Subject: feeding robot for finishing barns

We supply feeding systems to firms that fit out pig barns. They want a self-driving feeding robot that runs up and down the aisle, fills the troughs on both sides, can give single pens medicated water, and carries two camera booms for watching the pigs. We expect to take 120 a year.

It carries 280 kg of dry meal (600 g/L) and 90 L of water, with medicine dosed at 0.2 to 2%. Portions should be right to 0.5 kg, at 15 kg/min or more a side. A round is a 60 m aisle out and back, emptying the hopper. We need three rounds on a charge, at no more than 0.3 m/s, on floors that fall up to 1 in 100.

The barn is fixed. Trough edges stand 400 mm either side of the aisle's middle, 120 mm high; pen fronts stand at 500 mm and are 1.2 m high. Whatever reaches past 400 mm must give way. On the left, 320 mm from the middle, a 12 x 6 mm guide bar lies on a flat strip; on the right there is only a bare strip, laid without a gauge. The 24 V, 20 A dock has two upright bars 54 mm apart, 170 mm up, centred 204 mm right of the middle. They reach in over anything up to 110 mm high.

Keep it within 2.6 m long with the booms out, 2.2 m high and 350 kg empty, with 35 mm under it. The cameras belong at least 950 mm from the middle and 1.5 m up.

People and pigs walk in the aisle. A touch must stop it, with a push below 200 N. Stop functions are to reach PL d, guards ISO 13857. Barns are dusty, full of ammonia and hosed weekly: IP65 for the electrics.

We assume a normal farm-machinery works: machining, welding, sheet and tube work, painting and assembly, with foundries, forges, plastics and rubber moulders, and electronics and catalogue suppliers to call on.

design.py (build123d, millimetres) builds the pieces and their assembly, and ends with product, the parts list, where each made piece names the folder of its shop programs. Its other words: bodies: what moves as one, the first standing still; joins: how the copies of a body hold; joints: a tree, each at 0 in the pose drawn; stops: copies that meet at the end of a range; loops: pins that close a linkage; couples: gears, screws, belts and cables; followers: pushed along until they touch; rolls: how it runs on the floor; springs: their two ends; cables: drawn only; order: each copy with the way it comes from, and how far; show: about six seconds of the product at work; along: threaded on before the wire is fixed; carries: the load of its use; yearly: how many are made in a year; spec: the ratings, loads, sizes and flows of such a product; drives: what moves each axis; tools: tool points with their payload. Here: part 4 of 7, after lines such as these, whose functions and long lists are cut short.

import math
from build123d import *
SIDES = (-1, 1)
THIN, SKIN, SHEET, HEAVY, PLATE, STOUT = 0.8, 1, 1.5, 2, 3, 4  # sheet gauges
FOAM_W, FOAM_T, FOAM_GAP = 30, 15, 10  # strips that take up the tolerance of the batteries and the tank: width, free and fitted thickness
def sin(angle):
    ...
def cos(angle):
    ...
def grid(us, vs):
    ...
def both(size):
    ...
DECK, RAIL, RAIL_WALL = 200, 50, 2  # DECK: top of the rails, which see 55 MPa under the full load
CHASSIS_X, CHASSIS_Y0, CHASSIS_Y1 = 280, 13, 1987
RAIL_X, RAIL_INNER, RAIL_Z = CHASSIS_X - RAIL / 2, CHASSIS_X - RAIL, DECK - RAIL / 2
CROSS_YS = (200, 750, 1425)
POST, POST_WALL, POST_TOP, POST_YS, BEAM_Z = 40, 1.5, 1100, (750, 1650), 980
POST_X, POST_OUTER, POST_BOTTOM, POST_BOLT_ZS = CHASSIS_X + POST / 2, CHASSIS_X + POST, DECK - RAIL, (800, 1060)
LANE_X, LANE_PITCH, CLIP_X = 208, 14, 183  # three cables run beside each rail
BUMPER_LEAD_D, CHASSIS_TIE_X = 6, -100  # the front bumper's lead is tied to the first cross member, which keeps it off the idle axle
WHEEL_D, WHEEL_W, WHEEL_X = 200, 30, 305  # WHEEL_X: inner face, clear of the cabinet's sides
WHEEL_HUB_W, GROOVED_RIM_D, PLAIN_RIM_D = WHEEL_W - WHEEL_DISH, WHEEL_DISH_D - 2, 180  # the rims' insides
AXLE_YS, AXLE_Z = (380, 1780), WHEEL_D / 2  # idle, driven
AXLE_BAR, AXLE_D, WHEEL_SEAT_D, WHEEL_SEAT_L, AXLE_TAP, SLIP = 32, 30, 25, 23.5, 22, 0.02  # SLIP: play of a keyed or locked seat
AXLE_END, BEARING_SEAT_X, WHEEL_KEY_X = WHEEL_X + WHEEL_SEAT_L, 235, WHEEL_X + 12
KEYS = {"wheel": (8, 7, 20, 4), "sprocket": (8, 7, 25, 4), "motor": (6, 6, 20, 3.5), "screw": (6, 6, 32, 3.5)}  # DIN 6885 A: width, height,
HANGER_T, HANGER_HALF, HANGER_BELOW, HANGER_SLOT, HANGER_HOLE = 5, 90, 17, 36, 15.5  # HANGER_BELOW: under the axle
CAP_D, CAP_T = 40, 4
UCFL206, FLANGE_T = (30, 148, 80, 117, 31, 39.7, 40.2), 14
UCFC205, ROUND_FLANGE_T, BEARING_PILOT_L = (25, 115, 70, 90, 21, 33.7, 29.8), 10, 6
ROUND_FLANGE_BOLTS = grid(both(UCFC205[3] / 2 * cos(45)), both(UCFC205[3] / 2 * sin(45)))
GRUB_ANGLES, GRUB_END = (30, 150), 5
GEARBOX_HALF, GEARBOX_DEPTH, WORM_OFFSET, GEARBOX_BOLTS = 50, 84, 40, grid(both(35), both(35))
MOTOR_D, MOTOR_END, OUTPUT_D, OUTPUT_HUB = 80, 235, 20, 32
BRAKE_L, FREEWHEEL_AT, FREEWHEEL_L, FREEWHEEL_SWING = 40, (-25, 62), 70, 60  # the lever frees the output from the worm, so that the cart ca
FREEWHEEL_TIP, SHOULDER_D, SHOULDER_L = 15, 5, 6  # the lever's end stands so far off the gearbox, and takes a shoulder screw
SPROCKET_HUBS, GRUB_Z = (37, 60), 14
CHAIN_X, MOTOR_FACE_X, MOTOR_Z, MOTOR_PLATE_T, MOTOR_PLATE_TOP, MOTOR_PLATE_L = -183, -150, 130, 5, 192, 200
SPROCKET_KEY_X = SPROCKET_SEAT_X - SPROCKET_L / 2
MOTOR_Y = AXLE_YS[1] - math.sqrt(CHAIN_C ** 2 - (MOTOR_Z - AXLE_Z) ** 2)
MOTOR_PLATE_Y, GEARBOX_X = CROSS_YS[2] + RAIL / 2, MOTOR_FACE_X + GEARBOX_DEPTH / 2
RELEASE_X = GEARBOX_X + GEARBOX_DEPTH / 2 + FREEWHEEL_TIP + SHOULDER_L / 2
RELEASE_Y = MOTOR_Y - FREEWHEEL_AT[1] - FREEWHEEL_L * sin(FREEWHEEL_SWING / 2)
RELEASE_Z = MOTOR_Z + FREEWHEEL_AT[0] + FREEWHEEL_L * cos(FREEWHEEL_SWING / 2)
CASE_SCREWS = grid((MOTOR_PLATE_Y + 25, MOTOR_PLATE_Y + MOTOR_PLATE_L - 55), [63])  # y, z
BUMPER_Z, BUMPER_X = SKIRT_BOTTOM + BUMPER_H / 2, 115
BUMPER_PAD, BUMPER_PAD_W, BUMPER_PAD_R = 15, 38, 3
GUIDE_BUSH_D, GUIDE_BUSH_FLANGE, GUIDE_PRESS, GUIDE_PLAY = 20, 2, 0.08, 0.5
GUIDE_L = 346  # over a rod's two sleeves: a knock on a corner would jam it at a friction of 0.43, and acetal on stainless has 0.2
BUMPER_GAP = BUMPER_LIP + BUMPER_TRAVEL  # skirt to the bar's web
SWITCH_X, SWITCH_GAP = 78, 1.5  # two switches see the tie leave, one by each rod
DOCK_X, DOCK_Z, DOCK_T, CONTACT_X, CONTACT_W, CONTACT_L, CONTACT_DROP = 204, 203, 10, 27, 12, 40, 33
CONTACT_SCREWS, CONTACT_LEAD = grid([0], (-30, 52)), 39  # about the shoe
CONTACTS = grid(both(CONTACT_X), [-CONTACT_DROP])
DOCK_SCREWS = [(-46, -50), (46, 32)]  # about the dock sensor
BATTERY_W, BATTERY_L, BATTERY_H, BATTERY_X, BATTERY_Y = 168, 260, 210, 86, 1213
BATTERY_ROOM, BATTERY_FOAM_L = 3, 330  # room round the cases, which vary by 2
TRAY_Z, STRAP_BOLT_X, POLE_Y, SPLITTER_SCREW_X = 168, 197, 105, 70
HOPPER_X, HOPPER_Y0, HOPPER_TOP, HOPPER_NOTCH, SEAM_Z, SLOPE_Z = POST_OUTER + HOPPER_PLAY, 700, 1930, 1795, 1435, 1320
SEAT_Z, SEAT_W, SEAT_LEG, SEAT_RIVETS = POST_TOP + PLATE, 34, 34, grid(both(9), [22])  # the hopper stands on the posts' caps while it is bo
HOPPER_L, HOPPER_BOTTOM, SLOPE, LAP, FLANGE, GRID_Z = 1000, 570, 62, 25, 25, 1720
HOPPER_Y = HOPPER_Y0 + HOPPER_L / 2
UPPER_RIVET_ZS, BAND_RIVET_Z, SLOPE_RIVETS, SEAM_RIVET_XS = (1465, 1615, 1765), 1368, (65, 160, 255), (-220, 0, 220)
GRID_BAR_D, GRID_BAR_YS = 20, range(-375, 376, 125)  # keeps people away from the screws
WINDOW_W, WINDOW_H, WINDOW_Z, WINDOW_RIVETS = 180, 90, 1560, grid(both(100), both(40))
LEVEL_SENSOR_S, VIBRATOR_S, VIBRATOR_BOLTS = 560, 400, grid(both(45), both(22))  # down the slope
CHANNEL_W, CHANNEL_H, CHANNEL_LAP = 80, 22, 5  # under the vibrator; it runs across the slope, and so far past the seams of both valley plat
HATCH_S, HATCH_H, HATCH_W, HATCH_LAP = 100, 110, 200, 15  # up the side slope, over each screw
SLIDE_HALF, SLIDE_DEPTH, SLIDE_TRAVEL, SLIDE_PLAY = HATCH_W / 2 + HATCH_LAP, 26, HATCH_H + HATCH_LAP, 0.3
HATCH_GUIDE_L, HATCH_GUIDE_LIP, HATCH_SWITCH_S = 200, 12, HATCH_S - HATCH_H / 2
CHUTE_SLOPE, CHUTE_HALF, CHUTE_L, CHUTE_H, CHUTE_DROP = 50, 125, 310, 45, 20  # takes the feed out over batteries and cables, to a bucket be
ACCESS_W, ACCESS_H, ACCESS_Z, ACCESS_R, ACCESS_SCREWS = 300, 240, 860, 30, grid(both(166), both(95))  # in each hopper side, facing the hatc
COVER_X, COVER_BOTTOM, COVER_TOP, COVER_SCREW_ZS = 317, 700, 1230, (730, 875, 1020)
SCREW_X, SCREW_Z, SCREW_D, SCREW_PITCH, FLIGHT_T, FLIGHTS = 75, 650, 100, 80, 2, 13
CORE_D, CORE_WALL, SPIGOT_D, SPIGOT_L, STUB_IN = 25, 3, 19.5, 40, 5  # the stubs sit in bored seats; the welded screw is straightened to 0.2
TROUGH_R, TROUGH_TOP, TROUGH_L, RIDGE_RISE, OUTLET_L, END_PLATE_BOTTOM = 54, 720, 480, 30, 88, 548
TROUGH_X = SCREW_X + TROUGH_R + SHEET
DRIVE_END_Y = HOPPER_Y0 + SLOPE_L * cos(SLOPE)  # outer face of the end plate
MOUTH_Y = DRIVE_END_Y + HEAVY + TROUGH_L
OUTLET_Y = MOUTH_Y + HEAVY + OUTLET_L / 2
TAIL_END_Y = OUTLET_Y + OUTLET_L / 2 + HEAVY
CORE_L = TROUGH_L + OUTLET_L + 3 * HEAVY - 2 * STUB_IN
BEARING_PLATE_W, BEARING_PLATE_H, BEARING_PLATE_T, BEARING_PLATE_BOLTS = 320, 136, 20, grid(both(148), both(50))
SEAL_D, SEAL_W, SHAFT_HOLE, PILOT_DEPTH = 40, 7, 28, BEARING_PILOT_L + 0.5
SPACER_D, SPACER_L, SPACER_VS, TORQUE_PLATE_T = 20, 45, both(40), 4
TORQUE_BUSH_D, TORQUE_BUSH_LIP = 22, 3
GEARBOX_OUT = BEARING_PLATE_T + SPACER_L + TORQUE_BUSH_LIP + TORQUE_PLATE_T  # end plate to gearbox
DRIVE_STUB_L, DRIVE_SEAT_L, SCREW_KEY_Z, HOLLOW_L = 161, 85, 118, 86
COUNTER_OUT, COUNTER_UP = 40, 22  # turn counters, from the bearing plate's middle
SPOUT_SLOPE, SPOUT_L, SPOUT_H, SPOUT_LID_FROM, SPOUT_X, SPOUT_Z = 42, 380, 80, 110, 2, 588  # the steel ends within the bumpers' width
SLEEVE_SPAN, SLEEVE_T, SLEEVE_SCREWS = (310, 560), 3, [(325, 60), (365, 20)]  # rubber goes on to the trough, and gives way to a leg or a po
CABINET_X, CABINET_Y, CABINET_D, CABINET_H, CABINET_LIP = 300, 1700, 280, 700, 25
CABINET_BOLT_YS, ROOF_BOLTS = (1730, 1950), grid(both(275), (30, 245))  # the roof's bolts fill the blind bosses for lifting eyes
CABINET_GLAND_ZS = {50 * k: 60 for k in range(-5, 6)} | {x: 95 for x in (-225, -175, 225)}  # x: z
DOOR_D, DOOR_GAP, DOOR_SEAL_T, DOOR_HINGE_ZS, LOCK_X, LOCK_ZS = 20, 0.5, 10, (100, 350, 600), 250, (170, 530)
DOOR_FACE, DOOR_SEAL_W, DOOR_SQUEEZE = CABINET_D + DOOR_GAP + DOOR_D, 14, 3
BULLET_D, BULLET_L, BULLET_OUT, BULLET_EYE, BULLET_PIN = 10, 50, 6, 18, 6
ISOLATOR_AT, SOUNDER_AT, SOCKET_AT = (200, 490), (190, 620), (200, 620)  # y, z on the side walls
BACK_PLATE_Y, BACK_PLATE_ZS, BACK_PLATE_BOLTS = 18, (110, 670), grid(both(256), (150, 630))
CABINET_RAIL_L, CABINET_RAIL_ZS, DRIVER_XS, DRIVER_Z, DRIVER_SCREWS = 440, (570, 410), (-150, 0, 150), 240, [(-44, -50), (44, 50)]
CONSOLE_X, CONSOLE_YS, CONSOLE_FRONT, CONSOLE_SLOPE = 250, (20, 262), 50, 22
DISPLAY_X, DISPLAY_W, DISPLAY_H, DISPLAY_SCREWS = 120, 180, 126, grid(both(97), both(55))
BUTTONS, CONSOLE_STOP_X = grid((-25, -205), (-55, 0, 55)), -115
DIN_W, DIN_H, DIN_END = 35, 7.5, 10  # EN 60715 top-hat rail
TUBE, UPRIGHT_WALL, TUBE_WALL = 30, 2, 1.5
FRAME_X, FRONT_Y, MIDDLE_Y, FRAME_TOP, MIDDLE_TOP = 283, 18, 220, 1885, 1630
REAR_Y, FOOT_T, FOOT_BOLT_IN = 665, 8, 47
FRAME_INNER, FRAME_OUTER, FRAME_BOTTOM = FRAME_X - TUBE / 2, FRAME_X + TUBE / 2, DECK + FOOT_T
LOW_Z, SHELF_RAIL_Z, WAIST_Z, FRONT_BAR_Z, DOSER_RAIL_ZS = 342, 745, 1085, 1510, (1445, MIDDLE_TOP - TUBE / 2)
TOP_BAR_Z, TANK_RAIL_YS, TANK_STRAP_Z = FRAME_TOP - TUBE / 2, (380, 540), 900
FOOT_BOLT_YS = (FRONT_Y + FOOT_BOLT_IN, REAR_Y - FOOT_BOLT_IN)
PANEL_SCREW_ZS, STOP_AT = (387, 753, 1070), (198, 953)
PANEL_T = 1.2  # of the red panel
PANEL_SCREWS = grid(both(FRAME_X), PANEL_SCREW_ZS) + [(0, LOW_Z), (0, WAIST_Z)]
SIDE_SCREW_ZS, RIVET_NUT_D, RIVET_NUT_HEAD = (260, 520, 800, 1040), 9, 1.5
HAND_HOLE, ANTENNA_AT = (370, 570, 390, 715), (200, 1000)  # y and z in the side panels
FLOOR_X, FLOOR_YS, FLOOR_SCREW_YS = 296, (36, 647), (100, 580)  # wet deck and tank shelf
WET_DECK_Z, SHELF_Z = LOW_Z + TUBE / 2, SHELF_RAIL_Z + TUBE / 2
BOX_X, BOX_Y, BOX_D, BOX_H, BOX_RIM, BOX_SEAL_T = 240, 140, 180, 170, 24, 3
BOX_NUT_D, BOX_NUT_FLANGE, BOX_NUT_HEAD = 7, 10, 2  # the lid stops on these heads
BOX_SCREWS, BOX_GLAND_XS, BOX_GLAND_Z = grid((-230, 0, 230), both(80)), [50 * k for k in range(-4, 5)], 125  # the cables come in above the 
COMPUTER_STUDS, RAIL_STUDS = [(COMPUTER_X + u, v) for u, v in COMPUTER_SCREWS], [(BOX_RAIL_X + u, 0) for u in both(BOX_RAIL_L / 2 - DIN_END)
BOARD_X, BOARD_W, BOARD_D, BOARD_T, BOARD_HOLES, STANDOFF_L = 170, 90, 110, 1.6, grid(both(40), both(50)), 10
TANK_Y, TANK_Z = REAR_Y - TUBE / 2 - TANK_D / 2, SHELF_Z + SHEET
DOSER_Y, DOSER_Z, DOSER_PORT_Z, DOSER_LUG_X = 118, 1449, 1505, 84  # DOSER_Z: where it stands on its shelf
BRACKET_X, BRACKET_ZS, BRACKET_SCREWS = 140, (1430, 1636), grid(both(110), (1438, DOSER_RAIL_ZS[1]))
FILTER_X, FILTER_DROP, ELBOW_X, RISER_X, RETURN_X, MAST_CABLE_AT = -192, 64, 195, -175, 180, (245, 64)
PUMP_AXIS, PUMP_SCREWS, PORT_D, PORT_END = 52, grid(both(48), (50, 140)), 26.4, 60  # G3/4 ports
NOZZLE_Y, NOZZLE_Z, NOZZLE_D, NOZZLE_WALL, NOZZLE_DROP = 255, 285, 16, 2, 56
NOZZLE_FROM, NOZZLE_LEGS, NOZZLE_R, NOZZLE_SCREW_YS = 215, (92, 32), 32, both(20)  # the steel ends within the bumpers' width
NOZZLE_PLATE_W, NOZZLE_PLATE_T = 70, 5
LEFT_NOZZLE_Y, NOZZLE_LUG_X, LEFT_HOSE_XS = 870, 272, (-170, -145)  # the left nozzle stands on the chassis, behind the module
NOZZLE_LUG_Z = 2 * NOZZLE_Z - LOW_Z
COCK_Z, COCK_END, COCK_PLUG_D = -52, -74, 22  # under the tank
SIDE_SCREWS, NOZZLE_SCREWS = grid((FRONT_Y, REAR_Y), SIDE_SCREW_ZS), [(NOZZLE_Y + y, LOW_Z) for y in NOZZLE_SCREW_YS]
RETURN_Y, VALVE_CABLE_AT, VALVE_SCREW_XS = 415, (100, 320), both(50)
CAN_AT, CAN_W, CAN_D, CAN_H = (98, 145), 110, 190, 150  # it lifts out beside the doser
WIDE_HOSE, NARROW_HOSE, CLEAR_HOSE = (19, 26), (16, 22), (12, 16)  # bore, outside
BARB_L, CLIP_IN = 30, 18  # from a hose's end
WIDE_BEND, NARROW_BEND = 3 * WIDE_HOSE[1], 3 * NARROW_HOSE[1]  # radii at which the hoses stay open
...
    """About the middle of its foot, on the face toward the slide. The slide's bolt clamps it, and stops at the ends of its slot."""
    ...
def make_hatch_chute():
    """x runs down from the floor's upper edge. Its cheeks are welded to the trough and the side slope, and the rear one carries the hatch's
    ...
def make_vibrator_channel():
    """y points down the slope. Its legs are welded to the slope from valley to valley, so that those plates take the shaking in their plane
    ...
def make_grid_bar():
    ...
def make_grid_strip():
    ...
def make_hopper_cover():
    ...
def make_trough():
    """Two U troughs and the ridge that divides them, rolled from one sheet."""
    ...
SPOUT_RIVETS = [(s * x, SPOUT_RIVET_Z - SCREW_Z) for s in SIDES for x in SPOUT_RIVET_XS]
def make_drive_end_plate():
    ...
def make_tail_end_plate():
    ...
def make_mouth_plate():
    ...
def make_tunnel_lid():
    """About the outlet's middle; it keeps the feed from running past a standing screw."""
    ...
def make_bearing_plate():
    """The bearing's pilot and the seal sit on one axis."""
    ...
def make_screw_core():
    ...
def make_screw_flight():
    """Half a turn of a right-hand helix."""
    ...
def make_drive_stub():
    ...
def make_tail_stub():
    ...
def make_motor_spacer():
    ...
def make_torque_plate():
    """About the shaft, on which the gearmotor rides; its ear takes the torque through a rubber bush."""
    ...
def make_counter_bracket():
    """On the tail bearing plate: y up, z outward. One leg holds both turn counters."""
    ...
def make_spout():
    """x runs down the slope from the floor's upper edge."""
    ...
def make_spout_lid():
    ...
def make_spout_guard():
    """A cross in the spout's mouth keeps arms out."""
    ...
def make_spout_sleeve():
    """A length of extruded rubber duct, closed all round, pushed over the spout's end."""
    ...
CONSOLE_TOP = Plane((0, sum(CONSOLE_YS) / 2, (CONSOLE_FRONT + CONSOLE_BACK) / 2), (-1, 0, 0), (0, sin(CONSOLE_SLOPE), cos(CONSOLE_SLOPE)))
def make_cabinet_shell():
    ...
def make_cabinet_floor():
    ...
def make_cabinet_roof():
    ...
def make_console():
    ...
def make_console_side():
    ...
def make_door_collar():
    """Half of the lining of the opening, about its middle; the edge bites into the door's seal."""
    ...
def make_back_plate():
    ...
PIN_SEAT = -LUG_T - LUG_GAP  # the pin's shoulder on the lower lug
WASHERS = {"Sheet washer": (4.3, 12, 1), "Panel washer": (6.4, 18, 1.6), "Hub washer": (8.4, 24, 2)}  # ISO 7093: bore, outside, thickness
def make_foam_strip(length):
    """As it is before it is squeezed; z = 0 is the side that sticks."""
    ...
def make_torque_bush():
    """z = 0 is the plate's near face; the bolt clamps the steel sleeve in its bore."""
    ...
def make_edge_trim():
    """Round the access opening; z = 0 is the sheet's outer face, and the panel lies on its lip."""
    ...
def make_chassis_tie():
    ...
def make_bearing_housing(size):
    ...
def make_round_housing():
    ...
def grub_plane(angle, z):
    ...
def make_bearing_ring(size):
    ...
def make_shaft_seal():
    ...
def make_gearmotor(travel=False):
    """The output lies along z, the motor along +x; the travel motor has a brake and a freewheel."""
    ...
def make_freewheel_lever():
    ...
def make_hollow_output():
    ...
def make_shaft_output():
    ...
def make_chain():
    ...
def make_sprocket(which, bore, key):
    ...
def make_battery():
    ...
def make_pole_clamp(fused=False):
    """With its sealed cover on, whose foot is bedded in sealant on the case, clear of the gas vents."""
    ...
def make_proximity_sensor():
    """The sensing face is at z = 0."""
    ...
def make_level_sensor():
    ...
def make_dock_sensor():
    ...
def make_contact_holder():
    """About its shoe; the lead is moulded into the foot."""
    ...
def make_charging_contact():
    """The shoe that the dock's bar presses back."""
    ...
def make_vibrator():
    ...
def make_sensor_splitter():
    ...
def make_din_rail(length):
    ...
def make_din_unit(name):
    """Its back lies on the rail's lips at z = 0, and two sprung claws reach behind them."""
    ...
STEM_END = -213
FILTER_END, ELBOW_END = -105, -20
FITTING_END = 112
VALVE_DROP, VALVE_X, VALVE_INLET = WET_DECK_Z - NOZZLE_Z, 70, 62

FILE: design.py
def make_medicine_can():
    with BuildPart() as can:
        for wall, mode in ((0, Mode.ADD), (1.5, CUT)):
            pull(oblong(*both(CAN_W / 2 - wall), *both(CAN_D / 2 - wall), 25 - wall), "z", wall, CAN_H - wall, mode)
        boss("z", [(0, 0)], 52, CAN_H, CAN_H + 24)
        holes("z", [(0, 0)], CLEAR_HOSE[1] + 2, CAN_H - 5, CAN_H + 24)
    return can.part


def hose(size, points, radius=NARROW_BEND):
    """Through these points, about the first."""
    line = [Vector(p) - Vector(points[0]) for p in points]
    with BuildPart() as tube:
        with BuildLine() as path:
            FilletPolyline(*line, radius=radius) if len(line) > 2 else Line(*line)
        with BuildSketch(Plane(line[0], z_dir=line[1])):
            Circle(size[1] / 2)
            Circle(size[0] / 2, mode=CUT)
        sweep(path=path.line)
    return tube.part


def make_hose_clip(size):
    r = size[1] / 2
    with BuildPart() as clip:
        Cylinder(r + 0.4, 7)
        pull(oblong(r - 3, r + 4.6, -3.6, 3.6, 1.2), "z", -3.5, 3.5)  # the ear that is pinched shut
        pull(oblong(r - 3, r + 4, -3, 3, 0.6), "z", -3.5, 3.5, CUT)
        Hole(r - 0.2)
    return clip.part


PUMP_Z = WET_DECK_Z + SHEET + PUMP_AXIS
HOSES = {
    "Suction hose": (WIDE_HOSE, [(0, TANK_Y, TANK_Z + COCK_END), (0, TANK_Y, SUCTION_Z), (PUMP_HOSE_X, TANK_Y, SUCTION_Z), (PUMP_HOSE_X, TANK_Y, PUMP_Z), (FITTING_END, TANK_Y, PUMP_Z)], WIDE_BEND),
    "Riser hose": (WIDE_HOSE, [(-FITTING_END, TANK_Y, PUMP_Z), (-PUMP_HOSE_X, TANK_Y, PUMP_Z), (-PUMP_HOSE_X, TANK_Y, 620), (RISER_X, DOSER_Y, 620), (RISER_X, DOSER_Y, 1080),
                               (FILTER_X, DOSER_Y, 1320), (FILTER_X, DOSER_Y, DOSER_PORT_Z + FILTER_END)], WIDE_BEND),
    "Return hose": (NARROW_HOSE, [(ELBOW_X, DOSER_Y, DOSER_PORT_Z + ELBOW_END), (ELBOW_X, DOSER_Y, 1420), (RETURN_X, DOSER_Y, 1080), (RETURN_X, DOSER_Y, 570), (0, RETURN_Y, 570),
                                  (0, RETURN_Y, NOZZLE_Z), (0, NOZZLE_Y + VALVE_INLET, NOZZLE_Z)]),
    "Medicine tube": (CLEAR_HOSE, [(0, DOSER_Y, DOSER_Z + STEM_END), (0, DOSER_Y, 1050), (*CAN_AT, 975), (*CAN_AT, TANK_Z + 12)]),
    "Nozzle hose": (NARROW_HOSE, [(VALVE_X, NOZZLE_Y, NOZZLE_Z), (NOZZLE_FROM + BARB_L, NOZZLE_Y, NOZZLE_Z)]),
    "Left nozzle hose": (NARROW_HOSE, [(-VALVE_X, NOZZLE_Y, NOZZLE_Z), (LEFT_HOSE_XS[0], NOZZLE_Y, NOZZLE_Z), (LEFT_HOSE_XS[1], LEFT_NOZZLE_Y, NOZZLE_Z), (-NOZZLE_FROM - BARB_L, LEFT_NOZZLE_Y, NOZZLE_Z)]),
}


# ---------------------------------------------------------------- places

X, Y, Z = Vector(1, 0, 0), Vector(0, 1, 0), Vector(0, 0, 1)
HERE = Location()


def facing(at, way, across=None):
    """The place at this point whose z points this way."""
    return Location(Plane(tuple(at), z_dir=way) if across is None else Plane(tuple(at), across, way))


def turned(s):
    """The right one of a pair as drawn, the left one half a turn round."""
    return Rot(0, 0, 90 - 90 * s)


def along_y(x, y, z):
    return facing((x, y, z), Y, -X)


def along_x(y, z):
    return facing((0, y, z), -X, -Y)


def brace_place(s, y, z, rise, length):
    reach = length / 2 * cos(45)
    return facing((s * (FRAME_INNER - reach), y, z + rise * reach), (-s, 0, -rise), (-s, 0, rise))


def way_of(place):
    return Plane(place).z_dir


SKIRTS = [facing((0, CHASSIS_Y0 - PLATE, BUMPER_Z), -Y, X), facing((0, CHASSIS_Y1 + PLATE, BUMPER_Z), Y, -X)]
DOCK = facing((DOCK_X, CHASSIS_Y0 - PLATE, DOCK_Z), -Y, X)
AXLES = [facing((0, y, AXLE_Z), X, Z) for y in AXLE_YS]
AXLE_BEARINGS = [facing((s * CHASSIS_X, y, AXLE_Z), X * -s, Y * -s) for y in AXLE_YS for s in SIDES]
AXLE_RINGS = [bearing * Rot(0, 0, 180) for bearing in AXLE_BEARINGS]  # with their set screws downward
WHEELS = [facing((s * WHEEL_X, y, AXLE_Z), X * s, Z) for y in AXLE_YS for s in SIDES]
TRAVEL_MOTOR = facing((GEARBOX_X, MOTOR_Y, MOTOR_Z), X, Z)
SPROCKETS = [facing((CHAIN_X, MOTOR_Y, MOTOR_Z), X, Z), facing((CHAIN_X, AXLE_YS[1], AXLE_Z), X, Z)]
TRAY = Pos(0, BATTERY_Y, TRAY_Z)
POLES = [TRAY * Pos(x, y, HEAVY + BATTERY_H) for x, y in grid(both(BATTERY_X), both(POLE_Y))]  # the last is the plus of the pair
HOOKS = [Pos(s * CLIP_X, y, DECK) * turned(s) for y in CROSS_YS[1:] for s in SIDES]
SPLITTER = Pos(0, CROSS_YS[2], DECK + RIVET_NUT_HEAD)
CHAIN_HOUSING = Pos(MOTOR_FACE_X, AXLE_YS[1], AXLE_Z)
HOPPER_ENDS = [Pos(0, HOPPER_Y0, 0), Pos(0, HOPPER_Y0 + HOPPER_L, 0) * Rot(0, 0, 180)]
UNDER_FRONT_SLOPE = Pos(0, HOPPER_Y0, SLOPE_Z) * Location(UNDER_SLOPE)
WINDOW = facing((0, HOPPER_Y0 + HOPPER_L - SKIN, WINDOW_Z), Y, -X)
DRIVE_END, TAIL_END = facing((0, DRIVE_END_Y, SCREW_Z), -Y, X), facing((0, TAIL_END_Y, SCREW_Z), Y, -X)
SCREW_BEARINGS = [facing((s * SCREW_X, y + way * BEARING_PLATE_T, SCREW_Z), Y * way, Z * -way * s) for y, way in ((DRIVE_END_Y, -1), (TAIL_END_Y, 1)) for s in SIDES]
CORES = [facing((s * SCREW_X, DRIVE_END_Y + STUB_IN, SCREW_Z), Y, Z) for s in SIDES]
DRIVE_STUBS = [core * Rot(180, 0, 0) for core in CORES]
FEED_MOTOR_Y = DRIVE_END_Y - GEARBOX_OUT - GEARBOX_DEPTH / 2
FEED_MOTORS = [facing((s * SCREW_X, FEED_MOTOR_Y, SCREW_Z), Y * -s, -Z) for s in SIDES]
COUNTERS = [facing((s * SCREW_X, TAIL_END_Y + BEARING_PLATE_T + COUNTER_OUT, SCREW_Z), Z) for s in SIDES]
BRIDGES = [skirt * Pos(0, 0, -GUIDE_L) for skirt in SKIRTS]
GUIDES = [place * Pos(x, 0, 0) for skirt, bridge in zip(SKIRTS, BRIDGES) for place in (skirt * Rot(180, 0, 0), bridge) for x in both(BUMPER_X)]  # four to a bumper, the outer ones first
TIES = [bridge * Pos(0, 0, -GUIDE_BUSH_FLANGE) * Rot(180, 0, 0) for bridge in BRIDGES]
BUMPER_SWITCHES = [bridge * Pos(x, 0, SWITCH_GAP - GUIDE_BUSH_FLANGE) for bridge in BRIDGES for x in both(SWITCH_X)]
CONTACT_PLACES = [DOCK * Pos(x, y, DOCK_T) for x, y in CONTACTS]
FREEWHEEL = TRAVEL_MOTOR * Pos(*FREEWHEEL_AT, GEARBOX_DEPTH / 2) * Rot(0, 0, FREEWHEEL_SWING / 2)

RELEASE = facing((RELEASE_X, RELEASE_Y, RELEASE_Z), X, Y)
TORQUE_PLATES = [DRIVE_END * Pos(s * SCREW_X, 0, GEARBOX_OUT - TORQUE_PLATE_T) * turned(s) for s in SIDES]
VALLEYS = [Pos(s * TROUGH_X, HOPPER_Y, TROUGH_TOP) * turned(s) for s in SIDES]
HATCHES = [valley * Location(VALLEY_FACE) * Pos(HATCH_S, 0, 0) * Rot(180, 0, 0) for valley in VALLEYS]
HATCH_GUIDES = [hatch * Pos(SLIDE_TRAVEL / 2, 0, 0) * turned(s) * Pos(0, SLIDE_HALF + RIVET_NUT_HEAD, 0) for hatch in HATCHES for s in SIDES]  # the second of each hatch is clamped
HATCH_SWITCHES = [facing((hatch * Pos(HATCH_SWITCH_S - HATCH_S, 0, SLIDE_DEPTH / 2)).position + Y * (SLIDE_HALF + SWITCH_GAP), Y) for hatch in HATCHES]
CHUTES = [valley * Pos(0, 0, -CHUTE_DROP) * Rot(0, CHUTE_SLOPE, 0) for valley in VALLEYS]
ACCESS = [facing((s * (HOPPER_X + SKIN), HOPPER_Y, ACCESS_Z), X * s, Y * s) for s in SIDES]
CHANNEL = UNDER_FRONT_SLOPE * Pos(0, VIBRATOR_S, 0)
SPOUTS = [Pos(s * SPOUT_X, OUTLET_Y, SPOUT_Z) * turned(s) * Rot(0, SPOUT_SLOPE, 0) for s in SIDES]
CABINET = Pos(0, CABINET_Y, DECK)
BACK_PLATE = CABINET * facing((0, BACK_PLATE_Y, 0), Y, -X)
CONSOLE = CABINET * Pos(0, 0, CABINET_H)
DESK = CONSOLE * Location(CONSOLE_TOP)
DOOR = CABINET * facing((0, DOOR_FACE, CABINET_H / 2), -Y, X)
DOOR_HINGES = [CABINET * Pos(-CABINET_X - BULLET_OUT, CABINET_D - BULLET_D / 2, z) for z in DOOR_HINGE_ZS]
LOCKS = [CABINET * facing((LOCK_X, DOOR_FACE, z), Y, X) for z in LOCK_ZS]
ISOLATOR, SOUNDER = (CABINET * facing((CABINET_X, *at), X, Y) for at in (ISOLATOR_AT, SOUNDER_AT))
SOCKET = CABINET * facing((-CABINET_X, *SOCKET_AT), -X)
STOPS = [facing((STOP_AT[0], FRONT_Y - TUBE / 2 - RIVET_NUT_HEAD - PANEL_T, STOP_AT[1]), -Y, X), DESK * Pos(-CONSOLE_STOP_X, 0, 0)]
PUSH_BUTTONS = [DESK * Pos(-x, v, 0) for x, v in BUTTONS]
BOX_FLOOR = Pos(0, BOX_Y, WET_DECK_Z + SHEET)
CABINET_GLANDS = {x: CABINET * facing((x, 0, z), -Y, X) for x, z in CABINET_GLAND_ZS.items()}
BOX_GLANDS = [BOX_FLOOR * facing((x, BOX_D / 2, BOX_GLAND_Z), Y, X) for x in BOX_GLAND_XS]
DIN_PLACES = {name: [BACK_PLATE * Pos(u, CABINET_RAIL_ZS[row], DIN_H) for u in us] for name, row, us in (
    ("Controller", 0, [-115]), ("Safety relay", 0, [-8]), ("Audio amplifier", 0, [45]), ("Branch breaker", 0, [85, 105, 125]), ("Module breaker", 0, [145]), ("Charge breaker", 0, [165]), ("Charge relay", 0, [187]), ("Coil breaker", 0, [208]),
    ("Main fuse", 1, [-188]), ("Traction contactor", 1, [-142, -82]), ("Drive breaker", 1, [-40, -20, 0]), ("Vibrator breaker", 1, [20]), ("Vibrator relay", 1, [42]), ("Terminal row", 1, [120]), ("Battery guard", 1, [200]))}
DIN_PLACES |= {name: [BOX_FLOOR * Pos(x, 0, DIN_H) for x in xs] for name, xs in (("Network switch", [-67]), ("Kit contactor", [-20, 27]), ("Box terminals", [63]), ("Converter", [93]))}
DRIVERS = [BACK_PLATE * Pos(-x, DRIVER_Z, 0) for x in DRIVER_XS]
PUMP = Pos(0, TANK_Y, WET_DECK_Z + SHEET)
TANK = Pos(0, TANK_Y, TANK_Z)
DOSER, DOSER_PORTS = Pos(0, DOSER_Y, DOSER_Z), Pos(0, DOSER_Y, DOSER_PORT_Z)
NOZZLES = [Pos(0, y, NOZZLE_Z) * turned(s) for y, s in zip((LEFT_NOZZLE_Y, NOZZLE_Y), SIDES)]
NOZZLE_TIPS = [nozzle * Pos(NOZZLE_FROM + NOZZLE_LEGS[0], 0, -NOZZLE_R) * Rot(0, NOZZLE_DROP, 0) * facing((NOZZLE_LEGS[1] - BARB_L, 0, NOZZLE_R), X, Y) for nozzle in NOZZLES]
ANTENNAS = [facing((s * (FRAME_OUTER + THIN), *ANTENNA_AT), X * s) for s in SIDES]
HINGES = [Pos(s * HINGE_X, FRONT_Y, HINGE_Z) * turned(s) for s in SIDES]
BOOM_SWITCHES = [hinge * facing((KNUCKLE_X, 0, BOOM_SWITCH_Z), -Z, X) for hinge in HINGES]
BOOMS = [hinge * Pos(BOOM_ROOT[0], 0, BOOM_ROOT[1]) * Rot(0, DROOP, 0) for hinge in HINGES]
CAMERAS = [boom * Pos(CAMERA_X, 0, BOOM_UNDER - DISC_T) for boom in BOOMS]
FLOODS = [boom * Pos(LAMP_X, 0, BOOM_UNDER - LAMP_DROP) * Rot(0, -LAMP_TILT, 0) for boom in BOOMS]
READERS = [facing((s * READER_X, FRONT_Y + TUBE / 2 + sum(READER_BOLT_YS) / 2, READER_Z), (s * cos(READER_TILT), 0, -sin(READER_TILT)), Y) for s in SIDES]
CAGES = [facing((s * CAGE_X, CAGE_Y, CAGE_Z), (0, cos(CAGE_TILT), -sin(CAGE_TILT)), X) for s in SIDES]
CROSS_RAILS = [(FRONT_Y, TOP_BAR_Z), (REAR_Y, TANK_STRAP_Z), (REAR_Y, WAIST_Z), *grid(TANK_RAIL_YS, [SHELF_RAIL_Z])]


def behind(place, t):
    """On the far side of a wall of this thickness."""
    return place * Pos(0, 0, -t) * Rot(180, 0, 0)


def clip_places(name, ends):
    points = [Vector(p) for p in HOSES[name][1]]
    ways = {0: points[1] - points[0], -1: points[-2] - points[-1]}
    return [facing(points[k] + ways[k].normalized() * CLIP_IN, ways[k], Y if abs(ways[k].Y) < 1 else X) for k in ends]


# ---------------------------------------------------------------- fixings: each lot is one step of the assembly

FIXINGS = {}  # lot: piece, places. Set screws go in with threadlocker; the bolts have a locking patch


def fix(lot, piece, places, nut=None, grip=0):
    FIXINGS[lot] = (piece, list(places))
    if nut:
        FIXINGS[lot + " nuts"] = (nut, [behind(place, grip) for place in FIXINGS[lot][1]])


def on(frames, points, z=0):
    """Places at these (x, y) points of one frame or several."""
    return [frame * Pos(*point, z) for frame in (frames if isinstance(frames, list) else [frames]) for point in points]


def on_sides(x, points):
    """Places at these (y, z) points on both outer faces at x; a negative x gives the inner faces."""
    return [facing((s * x, y, z), X * s) for s in SIDES for y, z in points]


def fix_on_washers(lot, piece, places, washer):
    fix(lot + " washers", washer, places)
    fix(lot, piece, on(places, [(0, 0)], WASHERS[washer][2]))


def grubs(bearing, size):
    return [bearing * Location(grub_plane(angle, size[-1] - GRUB_END)) * Pos(0, 0, size[0] / 2 + 5) for angle in GRUB_ANGLES]


TAPPING, THIN_RIVET, THICK_RIVET = "Tapping screw", "Thin rivet", "Thick rivet"
for k, axle_name in enumerate(("idle", "drive")):
    pair = slice(2 * k, 2 * k + 2)
    fix(f"{axle_name} bearings", "Bolt M14x40", on([behind(bearing, HANGER_T) for bearing in AXLE_BEARINGS[pair]], grid(both(UCFL206[3] / 2), [0])), "Lock nut M14", HANGER_T + FLANGE_T)
    fix(f"{axle_name} grubs", "Set screw", [place for ring in AXLE_RINGS[pair] for place in grubs(ring, UCFL206)])
    fix(f"{axle_name} wheel keys", "Wheel key", [facing((s * WHEEL_KEY_X, AXLE_YS[k], AXLE_Z + WHEEL_SEAT_D / 2 - KEYS["wheel"][3]), Z, X) for s in SIDES])
    fix(f"{axle_name} wheels", "Bolt M8x20", on(WHEELS[pair], [(0, 0)], WHEEL_HUB_W + SHEET + CAP_T))
for sprocket, key, bore in zip(SPROCKETS, ("motor", "sprocket"), (OUTPUT_D, AXLE_D)):
    floor = bore / 2 - KEYS[key][3]
    fix(f"{key} key", f"{key.title()} key", [sprocket * facing((floor, 0, SPROCKET_KEY_X - CHAIN_X), X, Z)])
    fix(f"{key} grub", "Set screw", [sprocket * facing((floor + KEYS[key][1] + 5, 0, GRUB_Z), X)])
fix("travel motor", "Bolt M6x16", on(behind(TRAVEL_MOTOR, GEARBOX_DEPTH / 2 + MOTOR_PLATE_T), GEARBOX_BOLTS))
fix("release pin", "Shoulder screw", on(FREEWHEEL, [(FREEWHEEL_L, 0)], FREEWHEEL_TIP))
fix("chain case", "Screw M5x8", [facing((MOTOR_FACE_X + HEAVY, y, z), X) for y, z in CASE_SCREWS])
for tie, bridge, end_name in zip(TIES, BRIDGES, ("front", "rear")):
    fix(f"{end_name} bumper", "Lock nut M12", on(tie, grid(both(BUMPER_X), [0]), STOUT))
    fix(f"{end_name} switches", "Sensor nut M12", on(bridge, grid(both(SWITCH_X), [0]), STOUT))
fix("dock block", "Screw M5x20", on(DOCK, DOCK_SCREWS, DOCK_T), "Nut M5", DOCK_T + PLATE)
fix("contacts", "Screw M5x12", on(CONTACT_PLACES, CONTACT_SCREWS, 3))
fix("dock sensor", "Sensor nut M18", [behind(DOCK, 0)])
fix("battery strap", "Bolt M8x20", on(TRAY, grid(both(STRAP_BOLT_X), [0]), 2 * HEAVY), "Nut M8", 2 * HEAVY)
fix("splitter seats", "Rivet nut", on(SPLITTER, grid(both(SPLITTER_SCREW_X), [0]), -RIVET_NUT_HEAD))
fix("splitter", "Screw M6x20", on(SPLITTER, grid(both(SPLITTER_SCREW_X), [0]), 3))

fix("bearing plates", "Bolt M6x30", on([DRIVE_END, TAIL_END], BEARING_PLATE_BOLTS, BEARING_PLATE_T), "Nut M6", BEARING_PLATE_T + HEAVY)
for k, side_name in enumerate(("left", "right")):
    fix(f"screw bearings {k + 1}", "Bolt M10x25", on(SCREW_BEARINGS[2 * k:2 * k + 2], ROUND_FLANGE_BOLTS, ROUND_FLANGE_T))
    fix(f"{side_name} screw grubs", "Set screw", [place for bearing in SCREW_BEARINGS[k::2] for place in grubs(bearing, UCFC205)])
    fix(f"{side_name} screw key", "Screw key", [DRIVE_STUBS[k] * facing((OUTPUT_D / 2 - KEYS["screw"][3], 0, SCREW_KEY_Z), X, Z)])
    fix(f"{side_name} hub washer", "Hub washer", [facing((SIDES[k] * SCREW_X, FEED_MOTOR_Y - HOLLOW_L / 2, SCREW_Z), -Y)])
    fix(f"{side_name} hub", "Bolt M8x20", on(FIXINGS[f"{side_name} hub washer"][1], [(0, 0)], 2))
fix("feed motors", "Bolt M6x16", on([behind(plate, 0) for plate in TORQUE_PLATES], GEARBOX_BOLTS))
fix("torque plates", "Bolt M8x70", on(DRIVE_END, grid([0], SPACER_VS), GEARBOX_OUT + TORQUE_BUSH_LIP))
fix("counter bracket", "Bolt M8x20", on(TAIL_END, grid([0], SPACER_VS), BEARING_PLATE_T + PLATE))
fix("counters", "Sensor nut M12", on(COUNTERS, [(0, 0)], SPACER_VS[1] + COUNTER_UP))
fix("spouts", THICK_RIVET, on([TAIL_END, facing((0, MOUTH_Y, SCREW_Z), -Y, X)], SPOUT_RIVETS))
fix("seams", THIN_RIVET, [end * facing((x, 0, SEAM_Z - LAP / 2), -Y) for end in HOPPER_ENDS for x in SEAM_RIVET_XS])
fix("window", THICK_RIVET, on(behind(WINDOW, SKIN + HEAVY), WINDOW_RIVETS))  # heads on the pane, which the upset end would crack
fix("hopper walls", THIN_RIVET, on_sides(HOPPER_X + SKIN, side_rivets()[0]))
fix("hopper plates", THICK_RIVET, on_sides(HOPPER_X + SKIN, side_rivets()[1]))
fix("channel studs", "Stud M6", on(CHANNEL, VIBRATOR_BOLTS, CHANNEL_H - HEAVY))
fix("vibrator", "Nut M6", on(CHANNEL, VIBRATOR_BOLTS, CHANNEL_H + 5))
fix_on_washers("sleeves", TAPPING, [spout * facing((x, s * (OUTLET_L / 2 + SLEEVE_T), z), Y * s) for spout in SPOUTS for s in SIDES for x, z in SLEEVE_SCREWS], "Panel washer")
for hatch, switch, side_name in zip(HATCHES, HATCH_SWITCHES, ("left", "right")):
    seat = hatch * facing((0, SLIDE_HALF, SLIDE_DEPTH / 2), Y)
    fix(f"{side_name} slide seat", "Rivet nut", [seat])
    fix(f"{side_name} slide", "Bolt M6x20", on(seat, [(0, 0)], RIVET_NUT_HEAD + SHEET))
    fix(f"{side_name} hatch switch", "Sensor nut M12", on(switch, [(0, 0)], CHUTE_HALF - SLIDE_HALF - SWITCH_GAP), "Sensor nut M12", THIN)
fix("access seats", "Rivet nut", on(ACCESS, ACCESS_SCREWS))
fix("access panels", "Screw M6x20", on(ACCESS, ACCESS_SCREWS, RIVET_NUT_HEAD + THIN))
fix("level sensor", "Sensor nut M18", [behind(UNDER_FRONT_SLOPE * Pos(0, LEVEL_SENSOR_S, 0), SKIN)])
fix_on_washers("hopper", "Bolt M8x20", on_sides(HOPPER_X + SKIN, grid(POST_YS, POST_BOLT_ZS)), "Hub washer")
fix_on_washers("cover", TAPPING, on(facing((0, POST_YS[0] - POST / 2, 0), -Y, X), grid(both(POST_X), COVER_SCREW_ZS), THIN), "Sheet washer")

fix("cabinet rails", TAPPING, on(BACK_PLATE, grid(both(CABINET_RAIL_L / 2 - DIN_END), CABINET_RAIL_ZS), 1))
fix("drivers", TAPPING, on(DRIVERS, DRIVER_SCREWS, 3))
fix("cabinet studs", "Stud M5", on(BACK_PLATE, BACK_PLATE_BOLTS, -BACK_PLATE_Y))
fix("back plate", "Nut M5", on(BACK_PLATE, BACK_PLATE_BOLTS, SKIN + SHEET - BACK_PLATE_Y))
fix("display", "Screw M4x8", on(behind(DESK * Pos(-DISPLAY_X, 0, 0), SKIN), DISPLAY_SCREWS))
fix("cabinet glands", "Gland", CABINET_GLANDS.values(), "Gland nut", SKIN)
fix("roof", "Bolt M8x12", on(CONSOLE, ROOF_BOLTS))
fix("side fittings", "Gland nut", [behind(place, SKIN) for place in (SOUNDER, SOCKET)])
fix("locks", "Lock nut M22", [behind(lock, SKIN) for lock in LOCKS])
fix("cabinet", "Bolt M8x12", on(Pos(0, 0, DECK + SHEET), grid(both(RAIL_X), CABINET_BOLT_YS)))

FRONT_FACE = facing((0, FRONT_Y - TUBE / 2, 0), -Y, X)
fix("rivet nuts", "Rivet nut", on(FRONT_FACE, PANEL_SCREWS))
fix("module", "Bolt M10x75", on(Pos(0, 0, FRAME_BOTTOM), grid(both(RAIL_X), FOOT_BOLT_YS)), "Nut M10", RAIL + FOOT_T)
fix("standoffs", "Standoff", on(BOX_FLOOR * Pos(BOARD_X, 0, 0), BOARD_HOLES, -SHEET))
fix("board", "Screw M3x6", on(BOX_FLOOR * Pos(BOARD_X, 0, 0), BOARD_HOLES, STANDOFF_L - SHEET + BOARD_T))
fix("box studs", "Stud M4", on(BOX_FLOOR, COMPUTER_STUDS + RAIL_STUDS, -SHEET))
fix("computer", "Lock nut M4", on(BOX_FLOOR, COMPUTER_STUDS, 2))
fix("box rail", "Lock nut M4", on(BOX_FLOOR, RAIL_STUDS, 1))
fix("box glands", "Gland", BOX_GLANDS, "Gland nut", SKIN)
LID_TOP = BOX_H + BOX_NUT_HEAD + SKIN
fix("lid seats", "Box nut", on(BOX_FLOOR, BOX_SCREWS, BOX_H))
fix("box lid", "Screw M5x16", on(BOX_FLOOR, BOX_SCREWS, LID_TOP))
fix("pump", "Screw M5x12", on(PUMP, PUMP_SCREWS, 3), "Nut M5", 3 + SHEET)
fix("valves", "Bolt M6x12", on(Pos(0, NOZZLE_Y, WET_DECK_Z + SHEET), grid(VALVE_SCREW_XS, [0])))
fix("wet deck", TAPPING, on(HERE, grid(both(FRAME_X), FLOOR_SCREW_YS), WET_DECK_Z + SHEET))
fix("shelf", TAPPING, on(HERE, grid(both(FRAME_X), FLOOR_SCREW_YS), TANK_Z))
fix("right nozzle", "Bolt M6x45", [facing((FRAME_OUTER + NOZZLE_PLATE_T, y, z), X) for y, z in NOZZLE_SCREWS], "Nut M6", TUBE + NOZZLE_PLATE_T)
fix("left nozzle", "Bolt M6x16", [facing((-NOZZLE_LUG_X - NOZZLE_PLATE_T, LEFT_NOZZLE_Y + y, NOZZLE_LUG_Z), -X) for y in NOZZLE_SCREW_YS], "Nut M6", 2 * NOZZLE_PLATE_T)
fix("antennas", "Gland nut", [behind(antenna, THIN) for antenna in ANTENNAS])
fix("tank strap", "Bolt M6x40", on(facing((0, REAR_Y - TUBE / 2, TANK_STRAP_Z), -Y, X), grid(both(FRAME_X), [0]), SHEET), "Nut M6", TUBE + SHEET)
fix("doser bracket", TAPPING, on(facing((0, MIDDLE_Y - TUBE / 2, 0), -Y, X), BRACKET_SCREWS, HEAVY))
fix("doser", "Bolt M6x12", on(behind(DOSER, HEAVY), grid(both(DOSER_LUG_X), [0])))
HINGE_BOLTS = [(FRONT_Y, HINGE_Z + z) for z in HINGE_BOLT_ZS]
fix("hinge feet", "Bolt M8x20", on_sides(FRAME_OUTER + HINGE_FOOT_T, HINGE_BOLTS))
fix("hinge pins", "Lock nut M12", [behind(hinge, LUG_T - PIN_SEAT) for hinge in HINGES])
fix("boom switches", "Sensor nut M12", on(BOOM_SWITCHES, [(0, 0)], BOOM_SWITCH_Z - PIN_SEAT + LUG_T))
fix("spring washers", "Washer M12", on(HINGES, [(0, 0)], SPRING_Z + BOOM_SPRING[4]))
fix("springs", "Lock nut M12", on(HINGES, [(0, 0)], SPRING_Z + BOOM_SPRING[4] + 2.5))
for k, side_name in enumerate(("left", "right")):
    fix(f"{side_name} cheeks", "Bolt M6x40", on(HINGES[k] * facing((0, 0, 0), -Y, X), grid([KNUCKLE_X], CHEEK_BOLT_ZS), BOOM / 2 + PLATE), "Nut M6", BOOM + 2 * PLATE)
    fix(f"{side_name} camera", "Screw M5x20", on(BOOMS[k] * Pos(CAMERA_X, 0, 0), CAMERA_SCREWS, -BOOM / 2))
    fix(f"{side_name} lamp", "Screw M5x12", on(BOOMS[k], grid([LAMP_X], both(BOOM_SLOT_Y)), -BOOM / 2), "Nut M5", HEAVY + PLATE)
fix("junction boxes", "Bolt M6x40", on_sides(-FRAME_INNER, grid([FRONT_Y], JUNCTION_BOLT_ZS)))
fix("reader brackets", TAPPING, on(facing((0, FRONT_Y + TUBE / 2, 0), Y, -X), grid(both(FRAME_X), READER_SCREW_ZS), PLATE))
fix("readers", "Screw M5x12", on([behind(reader, PLATE) for reader in READERS], grid(both((READER_BOLT_YS[1] - READER_BOLT_YS[0]) / 2), [0])))
fix("cage brackets", TAPPING, on(FRONT_FACE * Pos(0, CAGE_Z, 0), grid(both(FRAME_X), CAGE_SCREW_ZS), STOUT))
fix("cage lamps", "Bolt M6x12", on_sides(CAGE_X + CAGE_D / 2 + STOUT, [(CAGE_Y, CAGE_Z)]))
fix_on_washers("front panel", "Screw M6x20", on(FRONT_FACE, PANEL_SCREWS, RIVET_NUT_HEAD + PANEL_T), "Panel washer")
fix_on_washers("side panels", TAPPING, on_sides(FRAME_OUTER + THIN, SIDE_SCREWS), "Sheet washer")
FRAME_SLEEVES = (on_sides(FRAME_X, grid([FRONT_Y], JUNCTION_BOLT_ZS)) + [facing((FRAME_X, y, z), X) for y, z in NOZZLE_SCREWS]
                 + [facing((x, REAR_Y, TANK_STRAP_Z), Y) for x in both(FRAME_X)])


def at_each(places, shape):
    return [place * shape for place in places]


def fixings(piece, shape):
    return at_each([place for name, places in FIXINGS.values() if name == piece for place in places], shape)


def din_units(name):
    return at_each(DIN_PLACES[name], make_din_unit(name))


def hose_copy(name):
    return Pos(HOSES[name][1][0]) * hose(*HOSES[name])


if __name__ == "__main__":
    assembly = Compound(children=[
        *at_each([along_y(s * RAIL_X, CHASSIS_Y0, RAIL_Z) for s in SIDES], make_chassis_rail()),  # Chassis rail
        *at_each([along_x(y, RAIL_Z) for y in CROSS_YS], make_cross_member()),  # Cross member
        *at_each([Pos(x, y, POST_BOTTOM) for y in POST_YS for x in both(POST_X)], make_hopper_post()),  # Hopper post
        *at_each([along_x(y, BEAM_Z) for y in POST_YS], make_post_beam()),  # Post beam
        *at_each(on(HERE, grid(both(RAIL_X), FOOT_BOLT_YS), RAIL_Z), make_module_sleeve()),  # Module sleeve
        *at_each(on(HERE, grid(both(RAIL_X), CABINET_BOLT_YS), DECK), make_cabinet_boss()),  # Cabinet boss
        *at_each(on_sides(POST_OUTER, grid(POST_YS, POST_BOLT_ZS)), make_post_boss()),  # Post boss
        *at_each([Pos(x, y, POST_TOP) for y in POST_YS for x in both(POST_X)], make_post_cap()),  # Post cap
        *at_each([facing((s * CHASSIS_X, y, AXLE_Z), X * s, Y * s) for y in AXLE_YS for s in SIDES], make_axle_hanger()),  # Axle hanger
        SKIRTS[0] * Pos(0, 0, -PLATE) * make_front_skirt(),  # Front skirt-1
        SKIRTS[1] * Pos(0, 0, -PLATE) * make_rear_skirt(),  # Rear skirt-1
        BRIDGES[0] * make_front_bridge(),  # Front bridge-1
        BRIDGES[1] * make_rear_bridge(),  # Rear bridge-1
        Pos(-NOZZLE_LUG_X, LEFT_NOZZLE_Y, DECK) * make_nozzle_lug(),  # Nozzle lug-1
        Pos(MOTOR_FACE_X, MOTOR_Y, MOTOR_Z) * make_motor_plate(),  # Motor plate-1
        CHAIN_HOUSING * make_chain_guard(),  # Chain guard-1
        CHAIN_HOUSING * make_guard_end(),  # Guard end-1
        CHAIN_HOUSING * make_chain_case(),  # Chain case-1
        TRAY * make_battery_tray(),  # Battery tray-1
        *at_each([TRAY * Pos(x, 0, HEAVY) for x in both(BATTERY_X)], make_battery()),  # Battery
        TRAY * Pos(0, 0, HEAVY) * make_battery_strap(),  # Battery strap-1
        behind(TRAY, -HEAVY - BATTERY_H - FOAM_GAP) * make_foam_strip(BATTERY_FOAM_L),  # Battery foam-1
        *at_each(POLES[:3], make_pole_clamp()),  # Pole clamp
        POLES[3] * make_pole_clamp(fused=True),  # Pole fuse-1
        *at_each(HOOKS, make_cable_hook()),  # Cable hook
        Pos(CHASSIS_TIE_X, 0, 0) * along_x(CROSS_YS[0], RAIL_Z) * make_chassis_tie(),  # Chassis tie-1
        SPLITTER * make_sensor_splitter(),  # Sensor splitter-1
        AXLES[0] * make_idle_axle(),  # Idle axle-1
        AXLES[1] * make_drive_axle(),  # Drive axle-1
        *at_each(AXLE_BEARINGS, make_bearing_housing(UCFL206)),  # Axle bearing
        *at_each(AXLE_RINGS, make_bearing_ring(UCFL206)),  # Axle bearing ring
        *at_each(WHEELS[::2], make_wheel()),  # Wheel
        *at_each(WHEELS[1::2], make_plain_wheel()),  # Plain wheel
        *at_each(on(WHEELS, [(0, 0)], WHEEL_HUB_W), make_wheel_cover()),  # Wheel cover
        *at_each(on(WHEELS, [(0, 0)], WHEEL_HUB_W + SHEET), make_wheel_cap()),  # Wheel cap
        TRAVEL_MOTOR * make_gearmotor(travel=True),  # Travel gearmotor-1

        FREEWHEEL * make_freewheel_lever(),  # Freewheel lever-1
        RELEASE * make_release_bar(),  # Release bar-1
        TRAVEL_MOTOR * make_shaft_output(),  # Travel output-1
        SPROCKETS[0] * make_sprocket(0, OUTPUT_D, "motor"),  # Motor sprocket-1
        SPROCKETS[1] * make_sprocket(1, AXLE_D, "sprocket"),  # Axle sprocket-1
        SPROCKETS[0] * make_chain(),  # Chain-1
        *at_each(SKIRTS, make_bumper_bar()),  # Bumper bar
        *at_each([skirt * facing((0, 0, BUMPER_GAP + PLATE + BUMPER_PAD / 2), X, Z) for skirt in SKIRTS], make_bumper_pad()),  # Bumper pad
        *at_each(on([behind(skirt, -BUMPER_GAP - PLATE) for skirt in SKIRTS], grid(both(BUMPER_X), [0])), make_bumper_rod()),  # Bumper rod
        *at_each(GUIDES, make_bumper_sleeve()),  # Bumper sleeve
        *at_each(GUIDES, make_bumper_bush()),  # Bumper bush
        *at_each(on(SKIRTS, grid(both(BUMPER_X), [0]), GUIDE_BUSH_FLANGE), make_bumper_spring()),  # Bumper spring
        *at_each(TIES, make_bumper_tie()),  # Bumper tie
        *at_each(BUMPER_SWITCHES, make_proximity_sensor()),  # Bumper switch
        DOCK * make_dock_block(),  # Dock block-1
        *at_each(CONTACT_PLACES, make_contact_holder()),  # Contact holder
        *at_each(CONTACT_PLACES, make_charging_contact()),  # Charging contact
        DOCK * Pos(0, 0, DOCK_T) * make_dock_sensor(),  # Dock sensor-1
        Pos(-HOPPER_X, HOPPER_Y, HOPPER_TOP) * make_left_hopper_side(),  # Left hopper side-1
        Pos(HOPPER_X, HOPPER_Y, HOPPER_TOP) * make_right_hopper_side(),  # Right hopper side-1
        HOPPER_ENDS[0] * Pos(0, SKIN, SEAM_Z) * make_hopper_end(),  # Hopper end-1
        HOPPER_ENDS[1] * Pos(0, SKIN, SEAM_Z) * make_window_end(),  # Window end-1
        behind(WINDOW, SKIN) * make_window_pane(),  # Window pane-1
        HOPPER_ENDS[0] * Pos(0, 0, SLOPE_Z) * make_front_slope(),  # Front slope-1
        HOPPER_ENDS[1] * Pos(0, 0, SLOPE_Z) * make_rear_slope(),  # Rear slope-1
        *at_each(VALLEYS, make_valley_plate()),  # Valley plate
        *at_each(HATCHES, make_hatch_slide()),  # Hatch slide
        *at_each(HATCH_GUIDES, make_hatch_guide()),  # Hatch guide
        *at_each(CHUTES, make_hatch_chute()),  # Hatch chute
        *at_each(HATCH_SWITCHES, make_proximity_sensor()),  # Hatch switch
        *at_each(ACCESS, make_edge_trim()),  # Edge trim
        *at_each(on(ACCESS, [(0, 0)], RIVET_NUT_HEAD), make_access_panel()),  # Access panel
        *at_each([Pos(s * HOPPER_X, y, SEAT_Z) * turned(s) for s in SIDES for y in POST_YS], make_hopper_seat()),  # Hopper seat
        *at_each([facing((s * POST_OUTER, y, z), X * s, Y * way) for y, way in zip(POST_YS, SIDES) for s in SIDES for z in POST_BOLT_ZS], make_hopper_shim()),  # Hopper shim
        *at_each([Pos(x, HOPPER_Y, GRID_Z) for x in both(HOPPER_X - HEAVY / 2)], make_grid_strip()),  # Grid strip
        *at_each([along_x(HOPPER_Y + y, GRID_Z) for y in GRID_BAR_YS], make_grid_bar()),  # Grid bar
        facing((0, POST_YS[0] - POST / 2, COVER_BOTTOM), -Y, X) * make_hopper_cover(),  # Hopper cover-1
        CHANNEL * make_vibrator_channel(),  # Vibrator channel-1
        CHANNEL * Pos(0, 0, CHANNEL_H) * make_vibrator(),  # Vibrator-1
        UNDER_FRONT_SLOPE * Pos(0, LEVEL_SENSOR_S, 0) * make_level_sensor(),  # Level sensor-1
        Pos(0, DRIVE_END_Y + HEAVY, SCREW_Z) * make_trough(),  # Trough-1
        Pos(0, DRIVE_END_Y, SCREW_Z) * make_drive_end_plate(),  # Drive end plate-1
        Pos(0, TAIL_END_Y, SCREW_Z) * Rot(0, 0, 180) * make_tail_end_plate(),  # Tail end plate-1
        facing((0, MOUTH_Y, SCREW_Z), Y, -X) * make_mouth_plate(),  # Mouth plate-1
        Pos(0, OUTLET_Y, TROUGH_TOP) * make_tunnel_lid(),  # Tunnel lid-1
        *at_each([DRIVE_END, TAIL_END], make_bearing_plate()),  # Bearing plate
        *at_each(on(SCREW_BEARINGS, [(0, 0)], -PILOT_DEPTH - SEAL_W), make_shaft_seal()),  # Shaft seal
        *at_each(SCREW_BEARINGS, make_round_housing()),  # Screw bearing
        *at_each(SCREW_BEARINGS, make_bearing_ring(UCFC205)),  # Screw bearing ring
        *at_each(CORES, make_screw_core()),  # Screw core
        *at_each([core * Pos(0, 0, 7 + k * SCREW_PITCH / 2) * Rot(0, 0, 180 * k) for core in CORES for k in range(FLIGHTS)], make_screw_flight()),  # Screw flight
        *at_each(DRIVE_STUBS, make_drive_stub()),  # Drive stub
        *at_each(on(CORES, [(0, 0)], CORE_L), make_tail_stub()),  # Tail stub
        *at_each(on(DRIVE_END, grid([0], SPACER_VS), BEARING_PLATE_T), make_motor_spacer()),  # Motor spacer
        *at_each(TORQUE_PLATES, make_torque_plate()),  # Torque plate
        *at_each(on(TORQUE_PLATES, [(-SCREW_X, SPACER_VS[1])]), make_torque_bush()),  # Torque bush
        *at_each(FEED_MOTORS, make_gearmotor()),  # Feed gearmotor
        *at_each([facing((x, FEED_MOTOR_Y, SCREW_Z), -Y, Z) for x in both(SCREW_X)], make_hollow_output()),  # Feed output
        TAIL_END * Pos(0, 0, BEARING_PLATE_T) * make_counter_bracket(),  # Counter bracket-1
        *at_each(on(COUNTERS, [(0, 0)], CORE_D / 2 + 2), make_proximity_sensor()),  # Turn counter
        *at_each(SPOUTS, make_spout()),  # Spout
        *at_each(on(SPOUTS, [(SPOUT_LID_FROM, 0)], SPOUT_H), make_spout_lid()),  # Spout lid
        *at_each(on(SPOUTS, [(SPOUT_L, 0)], (SPOUT_H + SKIN) / 2), make_spout_guard()),  # Spout guard
        *at_each(SPOUTS, make_spout_sleeve()),  # Spout sleeve
        CABINET * make_cabinet_shell(),  # Cabinet shell-1
        CABINET * make_cabinet_floor(),  # Cabinet floor-1
        CONSOLE * Rot(0, 180, 0) * make_cabinet_roof(),  # Cabinet roof-1
        *at_each(on(CONSOLE, ROOF_BOLTS), make_roof_boss()),  # Roof boss
        CONSOLE * make_console(),  # Console-1
        *at_each(on(CONSOLE, grid(both(CONSOLE_X - SKIN / 2), [0])), make_console_side()),  # Console side
        *at_each([CABINET * Pos(0, 0, CABINET_H / 2) * Rot(0, angle, 0) for angle in (0, 180)], make_door_collar()),  # Door collar
        CABINET * make_back_plate(),  # Back plate-1
        *at_each(on(BACK_PLATE, grid([0], CABINET_RAIL_ZS)), make_din_rail(CABINET_RAIL_L)),  # Cabinet rail
        *din_units("Controller"),  # Controller
        *din_units("Safety relay"),  # Safety relay
        *din_units("Audio amplifier"),  # Audio amplifier
        *din_units("Branch breaker"),  # Branch breaker
